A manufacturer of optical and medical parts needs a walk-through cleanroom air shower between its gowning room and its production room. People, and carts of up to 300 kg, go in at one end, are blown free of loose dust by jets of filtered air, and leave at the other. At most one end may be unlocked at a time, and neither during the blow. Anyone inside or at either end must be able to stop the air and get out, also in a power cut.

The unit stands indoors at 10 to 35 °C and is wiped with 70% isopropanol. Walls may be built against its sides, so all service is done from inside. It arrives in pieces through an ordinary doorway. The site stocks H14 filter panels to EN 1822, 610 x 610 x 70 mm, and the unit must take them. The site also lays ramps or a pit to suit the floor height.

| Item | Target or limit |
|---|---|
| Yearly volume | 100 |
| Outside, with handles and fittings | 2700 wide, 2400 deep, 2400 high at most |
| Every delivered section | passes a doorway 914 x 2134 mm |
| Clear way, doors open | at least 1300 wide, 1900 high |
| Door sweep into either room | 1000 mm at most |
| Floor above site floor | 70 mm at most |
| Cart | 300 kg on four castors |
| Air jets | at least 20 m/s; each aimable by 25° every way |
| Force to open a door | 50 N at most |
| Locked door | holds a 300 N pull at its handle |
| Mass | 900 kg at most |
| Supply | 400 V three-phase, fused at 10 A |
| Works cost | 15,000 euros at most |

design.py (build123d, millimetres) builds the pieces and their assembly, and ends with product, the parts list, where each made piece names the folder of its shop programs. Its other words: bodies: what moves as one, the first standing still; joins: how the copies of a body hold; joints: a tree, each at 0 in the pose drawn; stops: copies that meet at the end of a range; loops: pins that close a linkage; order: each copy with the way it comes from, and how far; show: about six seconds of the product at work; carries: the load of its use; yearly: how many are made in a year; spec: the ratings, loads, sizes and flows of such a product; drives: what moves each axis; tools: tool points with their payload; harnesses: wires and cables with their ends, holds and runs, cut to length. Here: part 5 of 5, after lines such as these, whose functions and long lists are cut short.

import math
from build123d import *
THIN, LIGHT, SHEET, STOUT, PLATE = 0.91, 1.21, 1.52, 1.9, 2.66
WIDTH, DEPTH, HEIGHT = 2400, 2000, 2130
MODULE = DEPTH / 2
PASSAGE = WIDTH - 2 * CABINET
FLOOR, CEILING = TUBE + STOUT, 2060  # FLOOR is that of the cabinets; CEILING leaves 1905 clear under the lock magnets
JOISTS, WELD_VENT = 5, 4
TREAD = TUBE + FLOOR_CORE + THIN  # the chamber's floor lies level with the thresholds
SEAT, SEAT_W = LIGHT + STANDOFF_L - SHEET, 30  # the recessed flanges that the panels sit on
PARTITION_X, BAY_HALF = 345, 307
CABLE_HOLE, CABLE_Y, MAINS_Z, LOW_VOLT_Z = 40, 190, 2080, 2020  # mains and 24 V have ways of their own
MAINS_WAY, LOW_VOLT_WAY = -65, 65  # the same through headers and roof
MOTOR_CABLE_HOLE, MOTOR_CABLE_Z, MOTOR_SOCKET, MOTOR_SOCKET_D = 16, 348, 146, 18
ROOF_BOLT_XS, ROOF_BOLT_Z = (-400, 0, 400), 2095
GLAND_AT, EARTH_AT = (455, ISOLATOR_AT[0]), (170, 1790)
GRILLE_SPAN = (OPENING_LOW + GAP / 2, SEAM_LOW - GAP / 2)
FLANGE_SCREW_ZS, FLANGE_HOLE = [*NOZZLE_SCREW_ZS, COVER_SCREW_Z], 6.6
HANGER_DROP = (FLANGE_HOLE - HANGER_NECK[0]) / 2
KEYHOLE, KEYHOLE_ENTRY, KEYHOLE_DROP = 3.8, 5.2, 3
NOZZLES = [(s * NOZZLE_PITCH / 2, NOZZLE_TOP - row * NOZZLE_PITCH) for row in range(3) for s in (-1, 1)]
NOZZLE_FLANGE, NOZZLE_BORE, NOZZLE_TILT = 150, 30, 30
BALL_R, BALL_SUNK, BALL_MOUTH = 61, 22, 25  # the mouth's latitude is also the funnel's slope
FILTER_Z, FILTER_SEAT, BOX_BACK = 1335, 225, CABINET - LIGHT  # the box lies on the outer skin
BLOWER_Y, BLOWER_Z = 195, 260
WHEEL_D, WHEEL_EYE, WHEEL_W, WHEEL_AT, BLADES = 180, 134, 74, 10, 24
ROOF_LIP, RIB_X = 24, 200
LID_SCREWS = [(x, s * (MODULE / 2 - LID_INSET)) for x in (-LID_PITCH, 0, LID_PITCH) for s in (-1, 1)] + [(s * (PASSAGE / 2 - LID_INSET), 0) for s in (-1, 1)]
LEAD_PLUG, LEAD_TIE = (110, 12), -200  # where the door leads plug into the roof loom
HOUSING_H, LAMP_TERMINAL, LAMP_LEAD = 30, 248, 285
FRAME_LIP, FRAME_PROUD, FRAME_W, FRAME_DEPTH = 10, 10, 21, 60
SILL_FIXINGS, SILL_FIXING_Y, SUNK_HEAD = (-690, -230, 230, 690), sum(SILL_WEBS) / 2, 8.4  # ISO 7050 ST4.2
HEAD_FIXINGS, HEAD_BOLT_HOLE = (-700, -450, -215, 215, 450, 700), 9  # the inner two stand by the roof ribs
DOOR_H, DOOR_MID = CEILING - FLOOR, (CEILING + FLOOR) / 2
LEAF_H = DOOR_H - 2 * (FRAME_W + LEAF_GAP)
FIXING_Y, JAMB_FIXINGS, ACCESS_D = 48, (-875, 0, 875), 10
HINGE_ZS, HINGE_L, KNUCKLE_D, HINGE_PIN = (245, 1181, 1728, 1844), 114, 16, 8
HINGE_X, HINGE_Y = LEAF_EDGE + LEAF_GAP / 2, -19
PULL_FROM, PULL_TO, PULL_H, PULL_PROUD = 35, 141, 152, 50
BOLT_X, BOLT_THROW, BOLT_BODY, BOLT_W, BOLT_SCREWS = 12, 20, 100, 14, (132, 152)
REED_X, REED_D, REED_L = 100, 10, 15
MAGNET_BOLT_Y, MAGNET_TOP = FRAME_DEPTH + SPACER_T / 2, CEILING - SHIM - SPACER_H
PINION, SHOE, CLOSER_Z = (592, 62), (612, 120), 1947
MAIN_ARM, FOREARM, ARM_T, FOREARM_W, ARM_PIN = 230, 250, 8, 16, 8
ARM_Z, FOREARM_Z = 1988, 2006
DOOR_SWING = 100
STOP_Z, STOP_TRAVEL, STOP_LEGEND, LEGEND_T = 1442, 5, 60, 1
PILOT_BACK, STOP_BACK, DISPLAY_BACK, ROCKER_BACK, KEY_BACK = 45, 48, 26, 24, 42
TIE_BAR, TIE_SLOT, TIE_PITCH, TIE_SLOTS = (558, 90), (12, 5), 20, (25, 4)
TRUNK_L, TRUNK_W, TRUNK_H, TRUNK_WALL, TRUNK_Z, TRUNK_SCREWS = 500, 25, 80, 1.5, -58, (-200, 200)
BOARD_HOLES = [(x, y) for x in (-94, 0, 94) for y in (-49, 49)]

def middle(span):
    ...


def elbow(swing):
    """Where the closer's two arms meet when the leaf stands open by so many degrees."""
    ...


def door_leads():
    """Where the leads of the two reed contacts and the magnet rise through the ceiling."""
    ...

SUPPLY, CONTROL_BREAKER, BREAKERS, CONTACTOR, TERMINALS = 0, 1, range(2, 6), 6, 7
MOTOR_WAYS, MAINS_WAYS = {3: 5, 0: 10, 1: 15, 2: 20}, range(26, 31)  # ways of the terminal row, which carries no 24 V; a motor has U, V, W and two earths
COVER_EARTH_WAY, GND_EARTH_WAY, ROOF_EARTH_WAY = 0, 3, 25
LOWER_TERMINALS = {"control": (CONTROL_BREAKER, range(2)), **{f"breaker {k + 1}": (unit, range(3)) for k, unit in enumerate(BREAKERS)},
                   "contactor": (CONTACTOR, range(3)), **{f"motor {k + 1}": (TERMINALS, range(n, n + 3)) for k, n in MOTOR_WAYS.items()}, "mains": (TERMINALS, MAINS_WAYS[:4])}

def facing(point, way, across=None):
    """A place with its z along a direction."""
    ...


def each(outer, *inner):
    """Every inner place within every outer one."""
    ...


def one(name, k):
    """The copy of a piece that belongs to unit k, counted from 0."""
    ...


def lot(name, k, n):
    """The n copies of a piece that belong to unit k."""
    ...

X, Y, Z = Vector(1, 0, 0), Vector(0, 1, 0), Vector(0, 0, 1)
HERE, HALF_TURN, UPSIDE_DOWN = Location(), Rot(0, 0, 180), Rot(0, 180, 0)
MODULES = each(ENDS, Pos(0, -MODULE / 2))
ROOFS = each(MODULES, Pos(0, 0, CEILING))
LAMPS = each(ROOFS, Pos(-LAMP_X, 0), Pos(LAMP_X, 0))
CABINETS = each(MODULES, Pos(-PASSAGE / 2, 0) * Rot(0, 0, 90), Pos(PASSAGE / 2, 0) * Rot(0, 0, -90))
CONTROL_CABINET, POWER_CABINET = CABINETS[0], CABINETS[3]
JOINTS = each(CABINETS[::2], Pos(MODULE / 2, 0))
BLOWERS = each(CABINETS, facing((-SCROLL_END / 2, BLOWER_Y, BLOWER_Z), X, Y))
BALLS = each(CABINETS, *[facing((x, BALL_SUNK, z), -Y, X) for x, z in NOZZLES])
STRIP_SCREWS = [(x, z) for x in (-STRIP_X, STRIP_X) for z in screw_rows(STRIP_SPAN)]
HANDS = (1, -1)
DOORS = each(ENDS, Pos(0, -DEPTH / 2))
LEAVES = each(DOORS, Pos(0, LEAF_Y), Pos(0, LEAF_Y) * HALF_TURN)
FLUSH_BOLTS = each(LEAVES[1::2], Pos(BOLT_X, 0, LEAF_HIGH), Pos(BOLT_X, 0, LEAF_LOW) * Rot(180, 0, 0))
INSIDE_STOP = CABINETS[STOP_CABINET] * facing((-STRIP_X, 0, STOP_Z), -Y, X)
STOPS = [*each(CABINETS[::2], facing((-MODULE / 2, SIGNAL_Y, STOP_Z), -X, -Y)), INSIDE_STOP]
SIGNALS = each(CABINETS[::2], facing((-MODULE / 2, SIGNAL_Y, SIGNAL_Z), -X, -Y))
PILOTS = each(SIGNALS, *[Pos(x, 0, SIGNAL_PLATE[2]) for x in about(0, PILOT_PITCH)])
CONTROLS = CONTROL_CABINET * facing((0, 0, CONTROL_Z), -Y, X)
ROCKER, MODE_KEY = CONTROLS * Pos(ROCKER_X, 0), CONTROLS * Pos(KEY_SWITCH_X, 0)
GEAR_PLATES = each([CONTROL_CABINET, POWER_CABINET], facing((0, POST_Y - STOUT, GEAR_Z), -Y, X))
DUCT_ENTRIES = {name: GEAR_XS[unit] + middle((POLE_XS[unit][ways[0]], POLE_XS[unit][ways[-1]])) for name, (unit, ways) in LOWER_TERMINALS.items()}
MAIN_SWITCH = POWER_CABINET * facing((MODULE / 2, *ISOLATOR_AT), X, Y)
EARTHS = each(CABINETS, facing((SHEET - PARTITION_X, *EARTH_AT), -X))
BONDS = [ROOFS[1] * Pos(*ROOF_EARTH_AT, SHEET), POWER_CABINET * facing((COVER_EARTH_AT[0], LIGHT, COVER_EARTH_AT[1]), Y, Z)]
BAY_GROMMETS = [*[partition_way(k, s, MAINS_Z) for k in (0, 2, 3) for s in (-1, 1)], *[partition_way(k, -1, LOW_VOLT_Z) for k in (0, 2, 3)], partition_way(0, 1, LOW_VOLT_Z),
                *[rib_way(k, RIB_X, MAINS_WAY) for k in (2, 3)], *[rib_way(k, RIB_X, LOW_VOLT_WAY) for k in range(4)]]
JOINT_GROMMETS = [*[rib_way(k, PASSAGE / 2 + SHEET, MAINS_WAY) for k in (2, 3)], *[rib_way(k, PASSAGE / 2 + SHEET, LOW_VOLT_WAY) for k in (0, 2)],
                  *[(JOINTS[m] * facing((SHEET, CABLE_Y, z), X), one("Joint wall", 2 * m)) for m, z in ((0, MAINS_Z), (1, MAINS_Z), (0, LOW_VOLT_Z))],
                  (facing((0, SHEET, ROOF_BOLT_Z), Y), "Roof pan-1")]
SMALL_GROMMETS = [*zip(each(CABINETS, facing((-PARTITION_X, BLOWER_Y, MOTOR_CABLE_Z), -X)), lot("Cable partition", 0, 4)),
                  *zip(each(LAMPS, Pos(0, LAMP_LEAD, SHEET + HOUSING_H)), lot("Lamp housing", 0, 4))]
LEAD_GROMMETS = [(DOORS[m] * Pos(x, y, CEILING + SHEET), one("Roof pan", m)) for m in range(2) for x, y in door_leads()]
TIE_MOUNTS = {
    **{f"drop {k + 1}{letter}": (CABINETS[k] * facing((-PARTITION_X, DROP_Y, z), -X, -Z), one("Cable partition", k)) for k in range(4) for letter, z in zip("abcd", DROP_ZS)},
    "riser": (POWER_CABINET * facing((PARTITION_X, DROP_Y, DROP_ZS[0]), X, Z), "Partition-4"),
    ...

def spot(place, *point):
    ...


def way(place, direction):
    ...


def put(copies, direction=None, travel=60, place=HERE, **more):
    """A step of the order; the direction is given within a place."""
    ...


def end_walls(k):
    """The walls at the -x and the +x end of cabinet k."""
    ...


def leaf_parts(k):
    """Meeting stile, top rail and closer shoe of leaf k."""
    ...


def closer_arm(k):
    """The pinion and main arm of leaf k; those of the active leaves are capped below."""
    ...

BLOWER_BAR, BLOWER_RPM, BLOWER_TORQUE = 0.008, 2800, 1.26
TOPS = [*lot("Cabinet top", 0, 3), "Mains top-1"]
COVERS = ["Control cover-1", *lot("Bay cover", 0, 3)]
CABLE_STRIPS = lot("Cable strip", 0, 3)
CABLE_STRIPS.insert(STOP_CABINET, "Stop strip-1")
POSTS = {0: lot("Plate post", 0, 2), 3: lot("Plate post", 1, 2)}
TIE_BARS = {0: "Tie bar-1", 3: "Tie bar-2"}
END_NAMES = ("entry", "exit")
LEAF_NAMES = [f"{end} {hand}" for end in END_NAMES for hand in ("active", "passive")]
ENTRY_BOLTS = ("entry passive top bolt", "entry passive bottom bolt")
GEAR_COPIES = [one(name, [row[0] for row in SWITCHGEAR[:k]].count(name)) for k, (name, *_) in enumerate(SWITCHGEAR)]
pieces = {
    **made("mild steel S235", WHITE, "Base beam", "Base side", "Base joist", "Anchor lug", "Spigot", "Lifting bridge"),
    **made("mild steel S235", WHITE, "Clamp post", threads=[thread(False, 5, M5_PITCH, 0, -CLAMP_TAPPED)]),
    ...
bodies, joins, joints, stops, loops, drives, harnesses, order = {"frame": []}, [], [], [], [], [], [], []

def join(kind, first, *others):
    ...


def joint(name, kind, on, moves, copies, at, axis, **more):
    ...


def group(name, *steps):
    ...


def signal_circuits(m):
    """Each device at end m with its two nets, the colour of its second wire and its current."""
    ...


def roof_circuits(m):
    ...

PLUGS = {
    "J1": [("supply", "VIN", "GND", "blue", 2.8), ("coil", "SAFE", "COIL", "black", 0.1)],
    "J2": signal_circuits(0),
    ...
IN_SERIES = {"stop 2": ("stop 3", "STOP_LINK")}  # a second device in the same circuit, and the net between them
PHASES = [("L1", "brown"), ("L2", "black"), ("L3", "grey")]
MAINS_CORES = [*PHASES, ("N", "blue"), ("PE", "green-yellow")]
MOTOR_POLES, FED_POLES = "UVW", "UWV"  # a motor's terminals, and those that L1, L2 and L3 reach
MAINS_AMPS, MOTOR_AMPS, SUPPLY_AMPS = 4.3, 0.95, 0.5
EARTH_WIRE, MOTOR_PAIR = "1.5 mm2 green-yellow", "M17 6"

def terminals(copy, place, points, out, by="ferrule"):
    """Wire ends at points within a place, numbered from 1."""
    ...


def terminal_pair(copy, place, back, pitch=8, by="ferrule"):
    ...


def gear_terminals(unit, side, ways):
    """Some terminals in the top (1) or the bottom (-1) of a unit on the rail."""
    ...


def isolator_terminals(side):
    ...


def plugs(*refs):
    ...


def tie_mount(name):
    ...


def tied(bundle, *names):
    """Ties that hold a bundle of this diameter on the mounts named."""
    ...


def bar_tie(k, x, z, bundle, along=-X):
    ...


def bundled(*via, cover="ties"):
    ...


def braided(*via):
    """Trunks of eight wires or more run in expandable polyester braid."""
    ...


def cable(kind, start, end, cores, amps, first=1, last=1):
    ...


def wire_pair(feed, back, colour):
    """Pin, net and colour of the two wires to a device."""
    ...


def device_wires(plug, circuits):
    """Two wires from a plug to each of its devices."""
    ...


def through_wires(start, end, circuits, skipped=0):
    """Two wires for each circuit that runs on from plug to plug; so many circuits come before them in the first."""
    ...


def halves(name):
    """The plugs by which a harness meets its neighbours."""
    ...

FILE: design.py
def mains_harnesses():
    gland = POWER_CABINET * Pos(*GLAND_AT, HEIGHT)
    return [
        {"name": "Mains lead", "ends": {"building": {"by": "open", "at": spot(gland, 0, 0, 70), "out": [0, 0, -1]}, "isolator": isolator_terminals(1)},
         "holds": {"gland": {"by": "Mains gland-1", "at": spot(gland, 0, 0, 10), "along": [0, 0, -1]}},
         "runs": [["building", 60, "gland", 265, "isolator"]], "cables": [cable("5x1.5 cable", "building", "isolator", MAINS_CORES, MAINS_AMPS)]},
        {"name": "Panel feed", "ends": {"isolator": isolator_terminals(-1), "row": gear_terminals(TERMINALS, 1, MAINS_WAYS)},
         "holds": tied(9, "riser"),
         "runs": [["isolator", 410, spot(POWER_CABINET, 405, 170, 1710), "riser", 465, spot(POWER_CABINET, 400, 205, 2035), spot(POWER_CABINET, PARTITION_X, CABLE_Y, MAINS_Z),
                   spot(POWER_CABINET, 255, 182, 2060), "row"]],
         "cables": [cable("5x1.5 cable", "isolator", "row", MAINS_CORES, MAINS_AMPS)]},
    ]


def panel_harnesses():
    """Single wires: through the duct between the lower terminals, and in loops between the upper ones."""
    plate, breakers = GEAR_PLATES[1], [f"breaker {k + 1}" for k in range(4)]
    lower = {name: gear_terminals(unit, -1, ways) for name, (unit, ways) in LOWER_TERMINALS.items()}
    between = list(lower)[1:-1]
    breakouts = {f"under {name}": {"at": spot(plate, DUCT_ENTRIES[name], TRUNK_Z, TRUNK_H / 2), "along": way(plate, X)} for name in between}
    trunk = [{"via": [f"under {a}", round(DUCT_ENTRIES[b] - DUCT_ENTRIES[a], 1), f"under {b}"], "in": "Wire duct-1"} for a, b in zip(between, between[1:])]
    tails = [[f"under {under}", dict(control=48, mains=58)[name] if name != under else 46 if LOWER_TERMINALS[name][0] >= CONTACTOR else 31, name] for name, under in zip(lower, (between[0], *between, between[-1]))]
    wires = [*[[net, f"mains.{n + 1}", f"contactor.{n + 1}", f"1.5 mm2 {colour}", MAINS_AMPS] for n, (net, colour) in enumerate(PHASES)],
             ["L1", "contactor.1", "control.1", "1.5 mm2 brown", SUPPLY_AMPS], ["N", "mains.4", "control.2", "1.5 mm2 blue", SUPPLY_AMPS],
             *[[f"{pole}{k + 1}", f"{breakers[k]}.{n + 1}", f"motor {k + 1}.{MOTOR_POLES.index(pole) + 1}", "1 mm2 black", MOTOR_AMPS] for k in range(4) for n, pole in enumerate(FED_POLES)]]
    chain = ["contactor", *reversed(breakers)]
    return [
        {"name": "Power panel", "ends": lower, "holds": breakouts, "wires": wires, "runs": trunk + tails},
        {"name": "Breaker loops", "ends": {name: gear_terminals(unit, 1, range(3)) for name, unit in zip(chain, (CONTACTOR, *reversed(BREAKERS)))},
         "runs": [[a, 60, b] for a, b in zip(chain, chain[1:])],
         "wires": [[f"T{n + 1}", f"{a}.{n + 1}", f"{b}.{n + 1}", f"1.5 mm2 {colour}", round((4 - k) * MOTOR_AMPS, 2)] for k, (a, b) in enumerate(zip(chain, chain[1:])) for n, (_, colour) in enumerate(PHASES)]},
        {"name": "Supply loop", "ends": {"control": gear_terminals(CONTROL_BREAKER, 1, range(2)), "supply": gear_terminals(SUPPLY, 1, (5, 4))}, "runs": [["control", 60, "supply"]],
         "wires": [["LC", "control.1", "supply.1", "1 mm2 brown", SUPPLY_AMPS], ["NC", "control.2", "supply.2", "1 mm2 blue", SUPPLY_AMPS]]},
    ]


def bond(n):
    """The ring terminal on a weld stud."""
    return {"on": one("Earth weld stud", n), "by": "ring M6", "at": spot(BONDS[n], 0, 0, SHEET), "out": way(BONDS[n], Y), "row": way(BONDS[n], Z)}


def cover_earth_harness():
    return {"name": "Cover earth", "ends": {"row": gear_terminals(TERMINALS, 1, [COVER_EARTH_WAY]), "cover": bond(1)},
            "runs": [["row", 430, spot(POWER_CABINET, 82, 120, 1975), spot(POWER_CABINET, 70, 55, 1900), spot(POWER_CABINET, 10, 40, 1840), "cover"]],
            "wires": [["PE", "row.1", "cover.1", EARTH_WIRE]]}


def blower_feed(k, start, first, end=None, last=1):
    """The cable and the earth wire for blower k, from five pins of one end to five of another, or else to its motor and its cabinet's stud."""
    cores = [*[(f"{pole}{k + 1}", colour) for pole, (_, colour) in zip(MOTOR_POLES, PHASES)], MAINS_CORES[-1]]
    earth = f"{end}.{last + 4}" if end else f"stud {k + 1}.1"
    return cable("4x1 cable", start, end or f"motor {k + 1}", cores, MOTOR_AMPS, first, last), ["PE", f"{start}.{first + 4}", earth, EARTH_WIRE]


def blower_branch(k):
    """Ends, holds and runs down the cable bay of cabinet k."""
    place, motor, stud = CABINETS[k], f"motor {k + 1}", f"stud {k + 1}"
    a, b, c, d = (f"drop {k + 1}{letter}" for letter in "abcd")
    ends = {motor: {"on": one("Motor case", k), "by": "M12 power 4", "at": spot(BLOWERS[k], 0, MOTOR_CABLE_Z - BLOWER_Z, -MOTOR_SOCKET), "out": way(place, -X), "fitted_in_place": True},
            stud: {"on": one("Earth stud", k), "by": "ring M6", "at": spot(EARTHS[k], 0, 0, SHEET), "out": way(place, Y), "row": way(place, -X)}}
    runs = [[a, 503, b, 453, c, 453, d, 315, spot(place, -395, 210, 390), spot(place, -PARTITION_X, BLOWER_Y, MOTOR_CABLE_Z), motor], [a, 170, spot(place, -355, 235, 1815), stud]]
    return ends, {**tied(10, a), **tied(7, b, c, d)}, runs


def loom(name, wires, *branches, cables=()):
    ends, holds, runs = halves(name), {}, []
    for more_ends, more_holds, more_runs in branches:
        ends, holds, runs = {**ends, **more_ends}, {**holds, **more_holds}, runs + more_runs
    return {"name": name, "ends": ends, "holds": holds, "runs": runs, "wires": wires, "cables": list(cables)}


def motor_loom(name, feeds, *branches, earths=()):
    cables, wires = zip(*feeds)
    return loom(name, [*wires, *earths], *branches, cables=cables)


def along_bays(k, z, *xs):
    """Points on a cable way through cabinet k."""
    return [spot(CABINETS[k], x, CABLE_Y, z) for x in xs]


def across_roof(m, y, *xs):
    """Points on a cable way through roof case m."""
    return [spot(MODULES[m], x, y, ROOF_BOLT_Z) for x in xs]


def blower_harnesses():
    def down(k):
        return spot(CABINETS[k], -425, 230, 2035), f"drop {k + 1}a"

    def row(k, count):
        return {"row": gear_terminals(TERMINALS, 1, range(MOTOR_WAYS[k], MOTOR_WAYS[k] + count))}

    def breakout(side):
        return {"breakout": {"at": across_roof(1, MAINS_WAY, side * (PASSAGE / 2 - 40))[0], "along": way(ROOFS[1], -X)}}

    left = {"bar 1": bar_tie(3, 20, MAINS_Z, 14), "bar 2": bar_tie(3, -240, MAINS_Z, 14), "bay": {"at": along_bays(3, MAINS_Z, -375)[0], "along": way(POWER_CABINET, -X)}}
    front = {"bar 1": bar_tie(0, 220, MAINS_Z, 10), "bar 2": bar_tie(0, -220, MAINS_Z, 10)}
    roof_pin = ROOF_EARTH_WAY - MOTOR_WAYS[1] + 1
    return [
        motor_loom("Left blowers", [blower_feed(3, "row", 1), blower_feed(0, "row", 6, "out")], blower_branch(3), (row(3, 10), left, [
            bundled("row", 210, "bar 1", 263, "bar 2", 140, "bay", 240, *down(3)), bundled("bay", 156, "out")])),
        motor_loom("Blower 1", [blower_feed(0, "in", 1)], blower_branch(0), ({}, front, [
            bundled("in", 155, "bar 1", 445, "bar 2", 400, *along_bays(0, MAINS_Z, -PARTITION_X), *down(0))])),
        motor_loom("Right feed", [blower_feed(1, "row", 1, "out 2"), blower_feed(2, "row", 6, "out 3")], (row(1, roof_pin), {"bar": bar_tie(3, 190, LOW_VOLT_Z + TIE_PITCH, 14, Z), **breakout(1)}, [
            bundled("row", 110, "bar", 315, spot(POWER_CABINET, 140, 120, ROOF_BOLT_Z), *across_roof(1, MAINS_WAY, PASSAGE / 2), "breakout"),
            bundled("breakout", 104, "out 2"), bundled("breakout", 104, "out 3")]), earths=[["PE", f"row.{roof_pin}", "out 3.6", EARTH_WIRE]]),
        motor_loom("Roof crossing", [blower_feed(1, "in 2", 1, "out 2"), blower_feed(2, "in 3", 1, "out 3")], ({"roof": bond(0)}, tied(14, "crossing 4", "crossing 3"), [
            bundled("in 2", 180, "crossing 4", 820, *across_roof(1, MAINS_WAY, RIB_X, -RIB_X), "crossing 3", 180, "out 2"), bundled("in 3", 180, "crossing 4"), bundled("crossing 3", 180, "out 3"),
            ["crossing 4", 195, spot(ROOFS[1], 290, -80, 30), "roof"]]), earths=[["PE", "in 3.6", "roof.1", EARTH_WIRE]]),
        motor_loom("Right blowers", [blower_feed(1, "in 2", 1, "out"), blower_feed(2, "in 3", 1)], blower_branch(2), ({}, {**breakout(-1), **tied(14, "fork"), **tied(10, "fork side")}, [
            bundled("in 2", 104, "breakout", 160, *across_roof(1, MAINS_WAY, -PASSAGE / 2), "fork"), bundled("in 3", 104, "breakout"),
            bundled("fork", 610, spot(CABINETS[2], -130, CABLE_Y, 2105), *along_bays(2, MAINS_Z, -PARTITION_X), *down(2)),
            bundled("fork", 325, spot(CABINETS[2], 0, CABLE_Y, 2115), "fork side", 179, *along_bays(2, MAINS_Z, PARTITION_X), "out")])),
        motor_loom("Blower 2", [blower_feed(1, "in", 1)], blower_branch(1), ({}, {}, [bundled("in", 299, *along_bays(2, MAINS_Z, MODULE / 2), *down(1))])),
    ]


def link_harnesses():
    """From the supply to earth, and from the supply and the contactor's coil to the board."""
    earthed = {"supply": gear_terminals(SUPPLY, 1, [2]), "row": gear_terminals(TERMINALS, 1, [GND_EARTH_WAY])}
    earth_ties = {"bar 1": bar_tie(3, -120, LOW_VOLT_Z + TIE_PITCH, 3, X), "bar 2": bar_tie(3, 40, LOW_VOLT_Z + TIE_PITCH, 3, X)}
    ends = {"supply": gear_terminals(SUPPLY, 1, range(2)), "coil": gear_terminals(CONTACTOR, 1, (3, 4))}
    holds = {"bar 1": bar_tie(3, 0, LOW_VOLT_Z, 6), "bar 2": bar_tie(3, -240, LOW_VOLT_Z, 12)}
    pairs = [cable("2x1 cable", device, "out", [(feed, "brown"), (back, "blue")], amps, 1, 2 * n + 1) for n, (device, feed, back, _, amps) in enumerate(PLUGS["J1"])]
    nets = [(net, amps) for _, feed, back, _, amps in PLUGS["J1"] for net in (feed, back)]
    cores = [[net, str(n), str(n), colour, amps] for n, ((net, amps), colour) in enumerate(zip(nets, ("brown", "blue", "grey", "black")), 1)]
    return [
        loom("Supply earth", [["GND>PE", "supply.1", "row.1", EARTH_WIRE]], (earthed, earth_ties, [["supply", 140, "bar 1", 162, "bar 2", 135, "row"]])),
        loom("Control link", [], (ends, holds, [
            ["coil", 135, "bar 1"], ["supply", 115, spot(POWER_CABINET, -205, 185, 2000), "bar 2"], bundled("bar 1", 243, "bar 2", 333, *along_bays(3, LOW_VOLT_Z, -PARTITION_X, -MODULE / 2), "out")]), cables=pairs),
        loom("Control feed", [], (plugs("J1"), {"bar": bar_tie(0, 180, LOW_VOLT_Z, 7)}, [["in", 236, "bar", 140, "J1"]]), cables=[{"kind": "4x1 cable", "from": "in", "to": "J1", "cores": cores}]),
    ]


def signal_branch(m):
    """Ends, holds and runs down the inside of a signal wall."""
    upper, lower = f"wall {m + 1}a", f"wall {m + 1}b"
    ends = {**{f"{colour} {m + 1}": terminal_pair(one("Pilot lamp", 2 * m + n), PILOTS[2 * m + n], PILOT_BACK) for n, colour in enumerate(("red", "green"))},
            f"stop {m + 1}": terminal_pair(one("Stop switch", m), STOPS[m], STOP_BACK - LEGEND_T)}
    return ends, tied(5, upper, lower), [bundled(upper, 273, lower), *[[lower, free, name] for name, free in zip(ends, (160, 130, 250))]]


def door_devices(m):
    """The reed contacts and the lock of door set m, each with the place of its grommet."""
    return dict(zip((f"reed {2 * m + 2}", f"reed {2 * m + 1}", f"lock {m + 1}"), each([DOORS[m]], *[Pos(x, y, CEILING) for x, y in door_leads()])))


def lead_plug(place, out, mate):
    return {"by": "Micro-Fit 2", "at": spot(place, 0, *LEAD_PLUG), "out": way(place, out), "row": way(place, X), "mates": mate}


def door_harnesses(m):
    """The flying leads of a door set rise into the roof case, and get their plugs there."""
    circuits = {device: circuit for device, *circuit in roof_circuits(m)}
    for device, place in door_devices(m).items():
        (kind, number), (feed, back, colour, amps) = device.split(), circuits[device]
        piece, drop, free = ("Lock magnet", CEILING - MAGNET_TOP, 165) if kind == "lock" else ("Reed contact", FRAME_W - REED_L, 128)
        ends = {"unit": terminal_pair(f"{piece}-{number}", place * facing((0, 0, -drop), -Z, X), 0, 2, "lead"),
                "plug": {**lead_plug(place, -Y, f"{END_NAMES[m].title()} roof.{device}"), "fitted_in_place": True}}
        yield {"name": f"Lead of {device}", "ends": ends, "runs": [bundled("unit", free, spot(place, 0, 1, 12), spot(place, 0, 30, 32), "plug", cover="sleeve")],
               "wires": [[net, f"unit.{pin}", f"plug.{pin}", f"0.5 mm2 {shade}", amps] for pin, net, shade in wire_pair(feed, back, colour)]}


def roof_branch(m):
    """Ends, holds and runs from the middle of a roof case to its lights and to the plugs of its door set."""
    centre, door = f"roof {m + 1}", f"door {m + 1}"
    ends = {device: lead_plug(place, Y, f"Lead of {device}.plug") for device, place in door_devices(m).items()}
    holds = {**tied(11, centre), **tied(5, door)}
    runs = [bundled(centre, 295, spot(ROOFS[m], 40 * HANDS[m], 0, 10), door), *[bundled(door, free, device, cover="sleeve") for device, free in zip(ends, (205, 205, 155))]]
    for k, s in zip((2 * m, 2 * m + 1), HANDS):
        housing, light = f"housing {k + 1}", f"light {k + 1}"
        ends[light] = terminal_pair(one("LED module", k), LAMPS[k] * facing((0, 0, HOUSING_H - 4.5), -Y, X), LAMP_TERMINAL, 4, "spring")
        holds.update(tied((11, 3.5, 6, 3.5)[k], housing))
        runs += [bundled(centre, (415, 415, 415, 455)[k], *across_roof(m, LOW_VOLT_WAY, -s * RIB_X), housing, cover="ties" if k % 2 else "braid"),
                 [housing, 305, spot(LAMPS[k], 0, LAMP_LEAD - 15, HOUSING_H + 20), spot(LAMPS[k], 0, LAMP_LEAD, HOUSING_H), light]]
    return ends, holds, runs


def low_volt_harnesses():
    def to_wall(m):
        return *along_bays(2 * m, LOW_VOLT_Z, -PARTITION_X), spot(CABINETS[2 * m], -460, 165, 1995), f"wall {m + 1}a"

    cover = {"display": terminals("Display-1", CONTROLS, [(40 + 5 * n, 0, -DISPLAY_BACK) for n in range(4)], -Z),
             "rocker": terminal_pair("Light switch-1", ROCKER, ROCKER_BACK, 10, "spade 4.8"), "key": terminal_pair("Key switch-1", MODE_KEY, KEY_BACK)}
    entry, onward, roof, signals = PLUGS["J3"], PLUGS["J4"], roof_circuits(1), signal_circuits(1)
    (_, _, safe, colour, amps), (inside, between) = signals[0], IN_SERIES["stop 2"]
    fork = {"fork": {"at": across_roof(0, LOW_VOLT_WAY, 60 - PASSAGE / 2)[0], "along": way(ROOFS[0], X)}}
    return [
        loom("Entry signals", device_wires("J2", PLUGS["J2"]), signal_branch(0), (plugs("J2"), {"bar": bar_tie(0, -160, LOW_VOLT_Z, 5)}, [bundled("J2", 130, "bar", 420, *to_wall(0))])),
        loom("Roof feed", through_wires("J3", "entry", entry) + through_wires("J4", "exit", onward), (plugs("J3", "J4"), {"bar": bar_tie(0, 10, LOW_VOLT_Z, 11, Z), **fork}, [
            ["J3", 90, "bar"], ["J4", 85, "bar"], braided("bar", 305, spot(CONTROL_CABINET, 35, 130, 2075), *across_roof(0, LOW_VOLT_WAY, -PASSAGE / 2), "fork"), braided("fork", 131, "entry"), braided("fork", 131, "exit")])),
        loom("Entry roof", device_wires("entry", entry) + through_wires("exit", "out", onward), roof_branch(0), ({}, {}, [
            braided("entry", 225, "housing 1"), braided("exit", 225, "housing 1"), braided("roof 1", 300, spot(ROOFS[0], 50, 140, 10), "out")])),
        loom("Exit roof", device_wires("in", roof) + through_wires("in", "out", signals, len(roof)), roof_branch(1), ({}, {}, [
            braided("in", 645, [0, 0, ROOF_BOLT_Z], spot(ROOFS[1], 50, 140, 10), "roof 2"), bundled("housing 3", 225, "out")])),
        loom("Exit signals", device_wires("in", signals), signal_branch(1), ({}, tied(5, "header"), [
            bundled("in", 415, *across_roof(1, LOW_VOLT_WAY, -PASSAGE / 2), spot(CABINETS[2], 30, 40, 2060), "header", 565, spot(CABINETS[2], -260, 170, LOW_VOLT_Z), *to_wall(1)),
            bundled("wall 2b", 650, spot(CABINETS[2], -465, 120, 1320), spot(CABINETS[2], -440, 70, 1270), spot(CABINETS[2], -415, 25, 1320), inside, cover="sleeve")])),
        loom("Inside stop", device_wires("in", [("switch", between, safe, colour, amps)]), ({"switch": terminal_pair("Stop switch-3", INSIDE_STOP, STOP_BACK - LEGEND_T)}, tied(4, "strip"), [
            ["in", 44, "strip", 230, spot(CABINETS[2], -400, 35, 1590), spot(CABINETS[2], -385, 75, 1500), "switch"]])),
        loom("Control cover", device_wires("J5", PLUGS["J5"]), ({**plugs("J5"), **cover}, tied(6, "cover"), [
            braided("J5", 620, spot(CONTROL_CABINET, 20, 120, 1820), spot(CONTROL_CABINET, -180, 120, 1820), spot(CONTROL_CABINET, -235, 70, 1820), spot(CONTROL_CABINET, -180, 20, 1820), "cover"),
            *[["cover", free, name] for name, free in zip(cover, (140, 230, 290))]])),
    ]


def wire_up(after):
    harnesses.extend({**harness, "after": after} for harness in (*mains_harnesses(), *panel_harnesses(), *blower_harnesses(), cover_earth_harness(), *link_harnesses(), *low_volt_harnesses(), *door_harnesses(0), *door_harnesses(1)))


# Assembly


def build_base(m):
    """MIG-welded tube frame; core and floor sheet are bonded with polyurethane."""
    place, beams, sides, joists, lugs, floor = MODULES[m], lot("Base beam", m, 2), lot("Base side", m, 2), lot("Base joist", m, JOISTS), lot("Anchor lug", m, 2), one("Floor sheet", m)
    for beam in beams:
        join("weld", beam, *sides, *joists)
    for lug, side in zip(lugs, sides):
        join("weld", lug, side)
    for nut, beam in zip(lot("Rivet nut", m, 8), (0, 0, 1, 1, 1, 1, 0, 0)):
        join("crimp", nut, beams[beam])
    join("glue", one("Floor core", m), floor, beams[1], *joists)
    base = group(f"base {m + 1}", put(beams[0]), put(sides + joists, Y, 60, place), put(beams[1], Y, 60, place), put(lugs, Z), put(lot("Rivet nut", m, 8), Z, 30),
                 put(one("Floor core", m), Z), put(floor, Z), put(one("Floor screw", m), Z))
    order.append(put(base, Z, 100) if m else put(base))


def build_shell(k):
    """Lips and flanges are spot welded; decks, filter box, top and bottom are TIG seam welded, with the zinc ground back where there is any.

    The filter box is welded on the bench, blanked at seat and spigot, soap-tested at 1500 Pa and primed before it goes into the shell."""
    place, walls, sides, posts = CABINETS[k], end_walls(k), lot("Box side", k, 2), POSTS.get(k, [])
    bottom, skin, header, sill, near, far, lower, upper, spigot, front, back = (one(name, k) for name in (
        "Cabinet bottom", "Outer skin", "Cabinet header", "Cabinet sill", "Cable partition", "Partition", "Lower deck", "Upper deck", "Spigot", "Box front", "Box back"))
    join("weld", bottom, *walls, skin, sill, near, far)
    join("weld", TOPS[k], *walls, skin, header, *posts)
    join("weld", skin, *walls)
    for n, partition, wall in zip((2 * k, 2 * k + 1), (near, far), walls):
        join("weld", partition, skin, lower, upper, header, sill)
        join("weld", one("Lifting bridge", n), partition, wall, one("Lifting nut", n))
        for insert in (*lot("Flange standoff", n, len(FLANGE_SCREW_ZS)), one("Panel pin", n)):
            join("press", insert, partition)
    join("weld", lower, skin, spigot, front, back, *sides)
    join("weld", upper, skin, front, *posts)
    join("weld", front, *sides, one("Box ledge", k), *lot("Clamp post", k, 4))
    join("weld", one("Seat rib", k), front, *sides)
    join("weld", back, *sides)
    join("weld", *sides)
    if posts:
        join("weld", TIE_BARS[k], *posts)
    standoffs = lot("Grille standoff", k, 2) + lot("Panel standoff", k, len(STRIP_SCREWS)) + lot("Grille hanger", k, 2)
    for standoff, sheet in zip(standoffs, (sill, sill, sill, header, sill, header, lower, lower)):
        join("press", standoff, sheet)
    roof_nuts = lot("Roof nut", k, len(ROOF_BOLT_XS))
    for nut in roof_nuts:
        join("press", nut, header)
    for stud in lot("Mount stud", k, 4):
        join("press", stud, bottom)
    join("press", one("Earth stud", k), near)
    box = group(f"filter box {k + 1}", put(lower), put(spigot, -Z), put(front, Z), put([one("Box ledge", k), *lot("Clamp post", k, 4)], -Y, 60, place),
                *[put(piece, Y, 160, place) for piece in (*sides, one("Seat rib", k), back)])
    inserts = lot("Flange standoff", k, 2 * len(FLANGE_SCREW_ZS)) + lot("Panel pin", k, 2)
    return group(f"shell {k + 1}", put(bottom), put(lot("Mount stud", k, 4), -Z, 20), put(near, Z), put(one("Earth stud", k), X, 20, place), put(box, X, 60, place), put(far, X, 60, place),
                 put(inserts, Y, 20, place), put(upper, Y, 400, place), put([sill, header], -Y, 60, place), put(standoffs + roof_nuts, Y, 30, place),
                 *([put(posts, Z), put(TIE_BARS[k], Z, 150)] if posts else []), put(skin, Y, 60, place), put(walls[0], -X, 80, place), put(walls[1], X, 80, place),
                 put(lot("Lifting bridge", k, 2), Z), put(lot("Lifting nut", k, 2), -Z, 30), put(TOPS[k], Z))


def build_blower(k):
    place, vanes, rivets = BLOWERS[k], lot("Impeller vane", k, BLADES), lot("Hub rivet", k, 3)
    back, inlet, wrap, outlet, case, shaft, key, hub, disc, ring, washer, end_screw = (one(name, k) for name in (
        "Scroll back plate", "Scroll inlet plate", "Scroll wrap", "Outlet plate", "Motor case", "Motor shaft", "Shaft key", "Impeller hub", "Impeller disc", "Impeller ring", "Shaft washer", "Shaft screw"))
    join("weld", wrap, back, inlet)
    join("weld", outlet, back, inlet, wrap, one("Spigot", 4 + k))
    for vane in vanes:
        join("stake", vane, disc, ring)
    joint(f"blower {k + 1}", "hinge", "frame", f"impeller {k + 1}", [shaft, key, hub, disc, ring, washer, end_screw, *vanes, *rivets], spot(place), way(place, Z))
    drives.append({"joint": f"blower {k + 1}", "by": [case, shaft], "rated": BLOWER_TORQUE, "peak": 2.8, "speed": 6 * BLOWER_RPM, "brake": False})
    wheel = group(f"impeller {k + 1}", put(disc), put(hub, Z, 40, place), put(rivets, Z, 20, place), put(vanes, Z, 20, place), put(ring, Z, 20, place))
    return group(f"blower {k + 1}", put(back), put(wrap, Z, 60, place), put(inlet, Z, 60, place), put(outlet, Z), put(one("Spigot", 4 + k), Z),
                 put([case, shaft], -Z, 80, place), put(lot("Motor screw", k, 4), Z, 130, place), put(key, path=[way(place, 8 * X), way(place, 130 * Z)]),
                 *[put(piece, Z, 130, place) for piece in (wheel, washer, end_screw, one("Inlet ring", k), one("Inlet guard", k), lot("Inlet screw", k, 3))])


def build_cabinet(k):
    place, hose = CABINETS[k], one("Duct hose", k)
    shell, blower, main_filter = build_shell(k), build_blower(k), [one(name, k) for name in ("Filter frame", "Filter pack", "Filter gasket")]
    join("glue", one("Box sealant", k), one("Box front", k), one("Box back", k), one("Lower deck", k), *lot("Box side", k, 2))
    join("glue", *main_filter)
    join("clamp", hose, *lot("Hose clamp", k, 2))
    join("press", hose, one("Spigot", k), one("Spigot", 4 + k))
    join("snap", one("Anchor cap", k), one("Cabinet bottom", k))

    def lifted(rise):
        return [[0, 0, rise], way(place, -420 * Y)]

    low_clamp, high_clamp = lot("Hose clamp", k, 2)
    cabinet = group(f"cabinet {k + 1}", put(shell), put(one("Box sealant", k), in_place="poured"), put([*lot("Rubber mount", k, 4), one("Anchor cap", k)], path=lifted(120)),
                    put(blower, path=lifted(90)), put(lot("Mount screw", k, 4), path=lifted(90)),
                    put(low_clamp, path=lifted(60)), put(high_clamp, path=lifted(-60)), put(hose, -Y, 400, place), put(main_filter, -Y, 260, place),
                    *[put(bar, path=[way(place, -30 * Y), way(place, 40 * s * X), way(place, -200 * Y)]) for bar, s in zip(lot("Clamp bar", k, 2), HANDS)],
                    put(lot("Clamp screw", k, 4), -Y, 30, place))
    order.extend([put(cabinet, path=[[0, 0, 20], way(place, 500 * Y)]), put(lot("Base screw", k, 4) + lot("Lifting plug", k, 2), Z, 30)])


def build_roof(m):
    """Ribs are spot welded, lamp housings stitch welded."""
    roof, ribs, housings = one("Roof pan", m), lot("Roof rib", m, 4), lot("Lamp housing", m, 2)
    join("weld", roof, *ribs, *housings)
    for module, housing in zip(lot("LED module", m, 2), housings):
        join("glue", module, housing)
    studs = lot("Earth weld stud", 0, m)
    join("weld", roof, *studs)
    order.append(put(group(f"roof {m + 1}", put(roof), put(ribs[:2], -X, 700, ROOFS[m]), put(ribs[2:], X, 700, ROOFS[m]), put(housings, Z, 100), *[put(stud, Z) for stud in studs],
                           put(lot("LED module", m, 2), -Z), put(lot("Diffuser", m, 2), -Z), put(lot("Diffuser screw", m, 8), -Z, 30)), Z, 150))


def build_frame(m):
    """The mitres are bonded on their cleats with two-part polyurethane; the whole frame is then packed square in the opening."""
    place, head, sill, jambs = DOORS[m], one("Frame head", m), one("Threshold", m), (one("Right jamb", m), one("Left jamb", m))
    fitted, cleated = [], []
    for k, s, jamb in zip((2 * m, 2 * m + 1), HANDS, jambs):
        join("glue", one("Upright seal", k), jamb)
        fitted.append(group(f"{LEAF_NAMES[k]} jamb", put(jamb), put(one("Backing plate", k), Z, DOOR_H), put(lot("Frame hinge", k, 4), -s * X, 40, place), put(lot("Hinge screw", k, 12), -s * X, 40, place)))
    for k, member in zip((2 * m, 2 * m + 1), (sill, head)):
        for cleat, jamb in zip(lot("Corner cleat", k, 2), jambs):
            join("glue", cleat, member, jamb)
        cleated.append([put(cleat, s * X, 80, place) for cleat, s in zip(lot("Corner cleat", k, 2), HANDS)])
    top = group(f"{END_NAMES[m]} head", put(head), put(one("Head bar", m), X, PASSAGE, place), put(one("Head cap", m), Y, 20, place), *cleated[1])
    frame = group(f"{END_NAMES[m]} frame", put(sill), *cleated[0], *[put(jamb, Z, 80) for jamb in fitted], put(top, Z, 80))
    order.extend([put(one("Sill packer", m), Z, 40), put(frame, -Y, 120, place),
                  *[put(strip, path=[way(place, move) for move in (120 * Y, 300 * side, -300 * Y)]) for strip, side in zip((*lot("Jamb packer", m, 2), one("Head packer", m)), (-X, X, -Z))],
                  put(lot("Sill screw", m, len(SILL_FIXINGS)), Z), put(lot("Head bolt", m, len(HEAD_FIXINGS)), Z, 100)])
    for k, s, jamb in zip((2 * m, 2 * m + 1), HANDS, jambs):
        caps = lot("Frame cap", k, len(JAMB_FIXINGS))
        order.extend([put(lot("Frame screw", k, len(caps)), -s * X, 60, place), put(caps, -s * X, 20, place)])
        for cap in caps:
            join("snap", cap, jamb)
    join("glue", one("Cross seal", m), head)
    for part in (*lot("Reed contact", m, 2), one("Head cap", m)):
        join("snap", part, head)
    order.extend([put(lot("Upright seal", m, 2), -Y, 80, place), put(one("Cross seal", m), -Y, 80, place), put(lot("Reed contact", m, 2), -Z, 40)])


def build_leaf(k):
    """Rails and stiles are pressed onto the edges of the panes. The leaf hangs on upright pins, and its closer's spring holds it against the stop."""
    m, s, name, place = k // 2, HANDS[k % 2], LEAF_NAMES[k], LEAVES[k]
    door, (meeting, top, _) = DOORS[m], leaf_parts(k)
    hung, screws = [], lot("Rail screw", k, 12)

    def aside(part, *steps):
        hung.extend(copy for step in steps for copy in step["put"])
        return group(f"{name} {part}", *steps)

    def glazed(sheet, gasket):
        join("clamp", one(sheet, k), one(gasket, k))
        return aside(sheet.lower(), put(one(sheet, k)), put(one(gasket, k), in_place="wound"))

    hinge_side = aside("hinge stile", put(one("Hinge stile" if s > 0 else "Passive hinge stile", m)), put(one("Backing plate", 4 + k), Z, LEAF_H), put(lot("Leaf hinge", k, 4), X, 40, place), put(lot("Hinge screw", 4 + k, 12), X, 40, place))
    backed = aside("top rail", put(top), put(one("Closer plate", k), X, 300, place))
    join("glue", one("Closer plate", k), top)
    join("snap", one("Reed magnet", k), top)
    join("glue", one("Door sweep", k), one("Bottom rail", k))
    steps = [put(one("Bottom rail", k)), *[put(part, Z, 40) for part in (glazed("Lower panel", "Lower gasket"), one("Middle rail", k), glazed("Window", "Window gasket"), backed)],
             put(hinge_side, X, 40, place), put(screws[:6], X, 100, place), put(meeting, -X, 40, place), put(screws[6:], -X, 120, place), put(one("Door sweep", k), Y, 20, door),
             put(one("Reed magnet", k), Z, 30), put(lot("Handle sleeve", k, 2), Y, 60, door), put(one("Push plate", k), Y, 30, door),
             put(one("Pull plate" if s > 0 else "Loop handle", m), -Y, 30, door), put(lot("Handle screw", k, 2), Y, 70, door)]
    if s > 0:
        join("glue", one("Upright seal", 4 + m), meeting)
        steps += [put(one("Upright seal", 4 + m), Y, 70, door), put(one("Armature nut", m), -Y, 60, door), *[put(one(part, m), Y, 50, door) for part in ("Armature pad", "Armature", "Armature screw")]]
    hung += [copy for step in steps for copy in step["put"] if not copy.startswith("@")]
    closer = [one("Closer body", k), *closer_arm(k), one("Closer forearm", k)]
    steps += [put(closer, Y, 60, door), put(lot("Closer screw", k, 4), Y, 60, door)]
    first = {} if s > 0 else {"after": {f"{LEAF_NAMES[k - 1]} door": 90, f"{name} top bolt": BOLT_THROW, f"{name} bottom bolt": BOLT_THROW}}
    pivot = {"at": spot(door, s * HINGE_X, HINGE_Y, HINGE_ZS[1]), "axis": [0, 0, s]}
    joint(f"{name} door", "hinge", "frame", f"{name} leaf", hung, **pivot, range=[0, DOOR_SWING], **first)
    stops.append({"joint": f"{name} door", "at": 0, "between": [one("Armature", m), one("Lock magnet", m)] if s > 0 else [top, one("Cross seal", m)]})
    pins = lot("Hinge pin", k, 4)
    for pin, half in zip(pins, lot("Frame hinge", k, 4)):
        join("press", pin, half)
    order.extend([put(group(f"{name} leaf", *steps), -Y, 100, door, turn={**pivot, "angle": 90}), put(pins[2], -Z, 130), put([*pins[:2], pins[3]], Z, 130)])


def build_bolts(m):
    name = LEAF_NAMES[2 * m + 1]
    for k, end in zip((2 * m, 2 * m + 1), ("top", "bottom")):
        place, pair, spring = FLUSH_BOLTS[k], [one("Flush bolt", k), one("Bolt case", k)], one("Bolt spring", k)
        joint(f"{name} {end} bolt", "slide", f"{name} leaf", f"flush bolt {k + 1}", pair[:1], spot(place, 0, 0, -30), way(place, -Z), range=[0, BOLT_THROW], holds_by=[spring, pair[0]])
        bodies[f"{name} leaf"] += [pair[1], spring, *lot("Case screw", k, 2)]
        stops.extend({"joint": f"{name} {end} bolt", "at": at, "between": pair} for at in (0, BOLT_THROW))
        order.extend([put([*pair, spring], path=[way(place, -BOLT_THROW * Z), way(place, -60 * X)]), put(lot("Case screw", k, 2), -X, 30, place)])


def build_closer(k):
    """The sweep valves are set to 4 s on a passive leaf and 7 s on an active one, so that a pair let go together shuts in turn.

    The backcheck brakes a leaf that is flung open, from 70 degrees on."""
    s, name, door = HANDS[k % 2], LEAF_NAMES[k], DOORS[k // 2]
    arm, forearm, shoe = closer_arm(k), one("Closer forearm", k), leaf_parts(k)[2]
    pinion, knee, heel = (spot(door, s * x, y, z) for (x, y), z in ((PINION, CLOSER_Z), (elbow(0), FOREARM_Z + ARM_T / 2), (SHOE, FOREARM_Z + ARM_T / 2)))
    joint(f"{name} pinion", "hinge", f"{name} leaf", f"closer arm {k + 1}", arm, pinion, [0, 0, s])
    joint(f"{name} elbow", "hinge", f"closer arm {k + 1}", f"closer forearm {k + 1}", [forearm], knee, [0, 0, s])
    bodies[f"{name} leaf"] += [one("Closer body", k), *lot("Closer screw", k, 4)]
    loops.append({"between": [f"closer forearm {k + 1}", "frame"], "at": heel, "axis": [0, 0, 1]})
    stops.append({"joint": f"{name} door", "at": DOOR_SWING, "between": [forearm, shoe]})
    order.append(put(one("Pivot screw", k), -Z, 300))

def build_lock(m):
    from_below = [way(DOORS[m], 120 * Y), [0, 0, -300]]
    order.extend([put([one(name, m) for name in ("Lock spacer", "Right shoe", "Left shoe")], path=from_below),
                  put(lot("Spacer screw", m, 3) + lot("Shoe screw", m, 4), path=from_below), put(one("Lock magnet", m), -Z, 80), put(lot("Lock screw", m, 2), -Z)])


def hang_leaves(m):
    build_leaf(2 * m + 1)
    build_bolts(m)
    build_closer(2 * m + 1)
    build_leaf(2 * m)
    build_closer(2 * m)


def fit_stop(k):
    """The steps that put a stop button and its legend into their hole."""
    place, switch, button = STOPS[k], one("Stop switch", k), one("Stop button", k)
    joint(f"emergency stop {k + 1}", "slide", "frame", f"stop button {k + 1}", [button], spot(place, 0, 0, 10), way(place, -Z), range=[0, STOP_TRAVEL], holds_by=[button, switch])
    stops.extend({"joint": f"emergency stop {k + 1}", "at": at, "between": [button, switch]} for at in (0, STOP_TRAVEL))
    return put(one("Stop legend", k), Z, 20, place), put([switch, button], Z, 70, place)


def build_signals(m):
    place = SIGNALS[m]
    order.extend([*fit_stop(m), put(one("Signal plate", m), Z, 20, place),
                  *[put([lamp, one(lens, m)], Z, 70, place) for lamp, lens in zip(lot("Pilot lamp", m, 2), ("Red lens", "Green lens"))],
                  put([*lot("Button nut", m, 2), one("Button nut", 4 + m)], path=[way(place, -90 * Z), way(CABINETS[2 * m], -400 * Y)])])


def build_electrics():
    control, power = GEAR_PLATES
    standoffs = lot("Board standoff", 0, len(BOARD_HOLES))
    for standoff in standoffs:
        join("press", standoff, "Control plate-1")
    for unit in GEAR_COPIES:
        join("snap", unit, "DIN rail-1")
    plates = [group("controller", put("Control plate-1"), put(standoffs, -Z, 20, control), put("Controller board-1", Z, 30, control), put(lot("Board screw", 0, len(standoffs)), Z, 80, control)),
              group("power panel", put("Power plate-1"), put(["DIN rail-1", "Wire duct-1"], Z, 30, power), put(lot("Duct screw", 0, 4), Z, 100, power), put(GEAR_COPIES, Z, 100, power))]
    for k, (plate, place) in enumerate(zip(plates, GEAR_PLATES)):
        order.extend([put(plate, Z, 400, place), put(lot("Plate screw", k, 4), Z, 400, place)])
    handle, into_chamber = ["Isolator knob-1", "Isolator dial-1"], way(POWER_CABINET, -500 * Y)
    joint("isolator", "hinge", "frame", "isolator knob", handle[:1], spot(MAIN_SWITCH), way(MAIN_SWITCH, Z), range=[0, 90], holds_by=handle)
    order.extend([put("Mains gland-1", Z, 30), put("Gland nut-1", path=[[0, 0, -260], way(POWER_CABINET, -60 * X), into_chamber]),
                  put(handle, Z, 40, MAIN_SWITCH), put("Isolator-1", path=[way(MAIN_SWITCH, -80 * Z), into_chamber]), put(lot("Isolator screw", 0, 2), Z, 40, MAIN_SWITCH)])


def build_wiring():
    for name, seats in (("Bay grommet", BAY_GROMMETS), ("Joint grommet", JOINT_GROMMETS), ("Small grommet", SMALL_GROMMETS), ("Lead grommet", LEAD_GROMMETS)):
        by_side = {}
        for k, (place, sheet) in enumerate(seats):
            join("snap", one(name, k), sheet)
            by_side.setdefault(tuple(way(place, Z)), []).append(one(name, k))
        order.extend(put(copies, Vector(side), 20) for side, copies in by_side.items())
    for k, (_, sheet) in enumerate(TIE_MOUNTS.values()):
        join("glue", one("Tie mount", k), sheet)
    ways_in = [*[(f"drop {k + 1}", place, -30 * X, -400 * Y) for k, place in enumerate(CABINETS)], *[(f"wall {m + 1}", CABINETS[2 * m], 100 * X, -400 * Y) for m in range(2)],
               ("riser", POWER_CABINET, 30 * X, -400 * Y), ("fork", CABINETS[2], -200 * Z, -400 * Y), ("header", CABINETS[2], 40 * Y, -120 * Z, -400 * Y),
               (("crossing", "housing", "roof", "door"), HERE, 100 * Z)]
    for family, place, *moves in ways_in:
        order.append(put([one("Tie mount", k) for k, name in enumerate(TIE_MOUNTS) if name.startswith(family)], path=[way(place, move) for move in moves]))
    wire_up(order[-1]["put"][0])
    join("snap", "Duct cover-1", "Wire duct-1")
    order.extend([*(put(one("Earth nut", k), Z, 40, place) for k, place in enumerate(EARTHS + BONDS[:1])), put("Duct cover-1", Z, 140, GEAR_PLATES[1])])


def build_nozzle_panel(k):
    """Stiffeners are spot welded; each spout is TIG welded to its ball and polished. The panel lies face down while the sockets' tabs are folded."""
    place, nozzle_panel, count, balls = CABINETS[k], one("Nozzle panel", k), len(NOZZLES), []
    join("weld", nozzle_panel, *lot("Panel stiffener", k, 2))
    for n in range(k * count, (k + 1) * count):
        ball, spout = one("Nozzle ball", n), one("Nozzle spout", n)
        join("weld", spout, ball)
        join("stake", one("Nozzle socket", n), nozzle_panel, one("Nozzle ring", n))
        joint(f"nozzle {n + 1}", "ball", "frame", f"nozzle ball {n + 1}", [ball, spout], spot(BALLS[n]), way(BALLS[n], Z), range=[-NOZZLE_TILT, NOZZLE_TILT], holds_by=[one("Nozzle seal", n), ball])
        balls.append(group(f"nozzle ball {n + 1}", put(ball), put(spout, -Y, 30, place)))
    return group(f"nozzle panel {k + 1}", put(nozzle_panel), put(lot("Panel stiffener", k, 2), Y, 40, place), put(lot("Nozzle socket", k, count), -Y, 40, place),
                 *[put(part, Y, 100, place) for part in (*balls, lot("Nozzle seal", k, count), lot("Nozzle ring", k, count))])


def close_cabinet(k):
    place, prefilter, cover, strips = CABINETS[k], one("Prefilter", k), COVERS[k], []
    join("rests", prefilter, *lot("Grille standoff", k, 2))
    join("glue", one("Panel gasket", k), *[one(sheet, k) for sheet in ("Partition", "Cable partition", "Lower deck", "Upper deck")])
    if k == 0:
        join("snap", "Display-1", cover)
        join("snap", "Light switch-1", cover)
        joint("light switch", "hinge", "frame", "rocker", ["Light rocker-1"], spot(ROCKER), way(ROCKER, -X), range=[0, 24], holds_by=["Light rocker-1", "Light switch-1"])
        joint("mode key", "hinge", "frame", "key", ["Mode key-1"], spot(MODE_KEY), way(MODE_KEY, -Z), range=[0, 90], holds_by=["Mode key-1", "Key switch-1"])
        cover = group("control cover", put(cover), *[put(unit, -Y, 60, place) for unit in ("Display-1", ["Light switch-1", "Light rocker-1"], ["Key switch-1", "Mode key-1"])], put(["Button nut-8", tie_mount("cover")], Y, 60, place))
    if place is POWER_CABINET:
        join("weld", "Earth weld stud-2", cover)
        cover = group("switchgear cover", put(cover), put("Earth weld stud-2", Y, 40, place), put("Earth nut-6", Y, 40, place))
    for n, strip in enumerate((CABLE_STRIPS[k], one("Side strip", k)), 2 * k):
        gasket, jacks = one("Strip gasket", n), put(lot("Strip screw", n, 2), path=[[0, 0, -KEYHOLE_DROP], way(place, -30 * Y)])
        join("glue", gasket, strip)
        button = [*fit_stop(2), put(["Button nut-7", tie_mount("strip")], Y, 60, place)] if strip == "Stop strip-1" else []
        strips.append(group(f"sealed {strip.lower()}", put(strip), put(gasket, -Y, 30, place), jacks, *button))
    screws = lot("Panel screw", k, 2 * len(FLANGE_SCREW_ZS)) + lot("Grille screw", k, 2)
    order.extend(put(part, -Y, 120, place) for part in (one("Panel gasket", k), build_nozzle_panel(k), prefilter))
    order.append(put(one("Return grille", k), path=[[0, 0, HANGER_DROP], way(place, -120 * Y)]))
    order.extend(put(part, -Y, 120, place) for part in (cover, screws, *strips))


for index in range(2):
    build_base(index)
for index in range(4):
    build_cabinet(index)
for index, wall_place in enumerate(JOINTS):
    order.extend([put(lot("Joint bolt", index, 4), -X, 100, wall_place), put(lot("Joint nut", index, 4), X, 100, wall_place)])
for index in range(2):
    build_roof(index)
    build_signals(index)
order.extend(put(lot("Roof bolt", k, len(ROOF_BOLT_XS)), -Y, 40, place) for k, place in enumerate(CABINETS))
order.extend([put(lot("Roof bolt", 2 * len(ROOF_BOLT_XS), 2), -Y, 40), put(lot("Roof joint nut", 0, 2), Y, 40)])
for index in range(2):
    build_frame(index)
join("glue", "Joint sealant-1", *lot("Floor core", 0, 2), *lot("Threshold", 0, 2), *lot("Cabinet sill", 0, 4), *lot("Roof pan", 0, 2))
order.append(put("Joint sealant-1", in_place="poured"))
for index in range(2):
    build_lock(index)
build_electrics()
build_wiring()
for index in range(4):
    close_cabinet(index)
for index in range(2):
    hang_leaves(index)
    join("glue", one("Lid gasket", index), one("Roof pan", index), *lot("Roof rib", index, 4))
order.extend([put(lot("Lid gasket", 0, 2), Z), put(lot("Roof lid", 0, 2), Z), put(lot("Lid screw", 0, 2 * len(LID_SCREWS)), Z, 30)])

product = {
    "name": "Double-door cleanroom air shower",
    "yearly": 100,
    "pieces": pieces,
    "bodies": bodies,
    "joins": joins,
    "joints": joints,
    "stops": stops,
    "loops": loops,
    "drives": drives,
    "tools": [{"on": "Floor sheet-1", "at": [0, -MODULE / 2, TREAD], "payload_kg": 300}],
    "carries": [{"on": ["Floor sheet-1", "Floor sheet-2"], "newtons": 6000}],
    "harnesses": harnesses,
    "order": order,
    "show": [
        {"move": {"entry active door": 95}, "light": True, "seconds": 0.9},
        {"move": dict.fromkeys(ENTRY_BOLTS, BOLT_THROW), "seconds": 0.2},
        {"move": {"entry passive door": 95}, "seconds": 0.8},
        {"move": {f"nozzle {n + 1}.tilt": 20 for n in range(len(BALLS))}, "seconds": 0.7},
        {"move": {"entry passive door": 0}, "seconds": 0.7},
        {"move": dict.fromkeys(ENTRY_BOLTS, 0), "seconds": 0.2},
        {"move": {"entry active door": 0}, "seconds": 0.7},
        {"move": {f"blower {k + 1}": 1440 for k in range(4)}, "seconds": 1.2, "steady": True},
        {"move": {"exit active door": 95}, "seconds": 0.9},
    ],
    "spec": {
        "size": [WIDTH, DEPTH + 2 * (FRAME_PROUD + PULL_PROUD), HEIGHT + 25],  # over the handles and the mains gland
        "grams": 840000,
        "volts": 400, "watts": 2000, "rpm": BLOWER_RPM, "range_c": [10, 35], "bar": BLOWER_BAR,
        "loads": [
            {"on": "Pull plate-1", "newtons": 300, "way": [0, -1, 0]},  # a tug at the locked door
            {"on": "Lifting nut-1", "newtons": 700, "way": [0, 0, 1]},  # half a cabinet on the crane
            {"joint": "blower 1", "newton_metres": BLOWER_TORQUE},
        ],
        "mates": [
            ["Box front-1", "panel filter 610 x 610", spot(CABINETS[0], 0, FILTER_SEAT, FILTER_Z), way(CABINETS[0], -Y)],
            ["Scroll back plate-1", "PCD 85", spot(BLOWERS[0]), way(BLOWERS[0], -Z)],
            ["DIN rail-1", "DIN rail"],
            ["Lifting nut-1", "M10"],
            ["Anchor lug-1", "floor anchor 10"],
        ],
        "wetted": [one(name, 0) for name in ("Nozzle panel", "Nozzle socket", "Nozzle ball", "Nozzle spout", "Floor sheet")],
        "meets": ["clean air", "isopropanol"],
        "flows": [{"of": "air", "bar": BLOWER_BAR, "in": spot(place, 0, 2 * SEAT, middle(GRILLE_SPAN)), "out": spot(ball, 0, 0, BALL_SUNK - 4), "bore": 25}
                  for place, ball in zip(CABINETS, BALLS[::len(NOZZLES)])],
    },
}
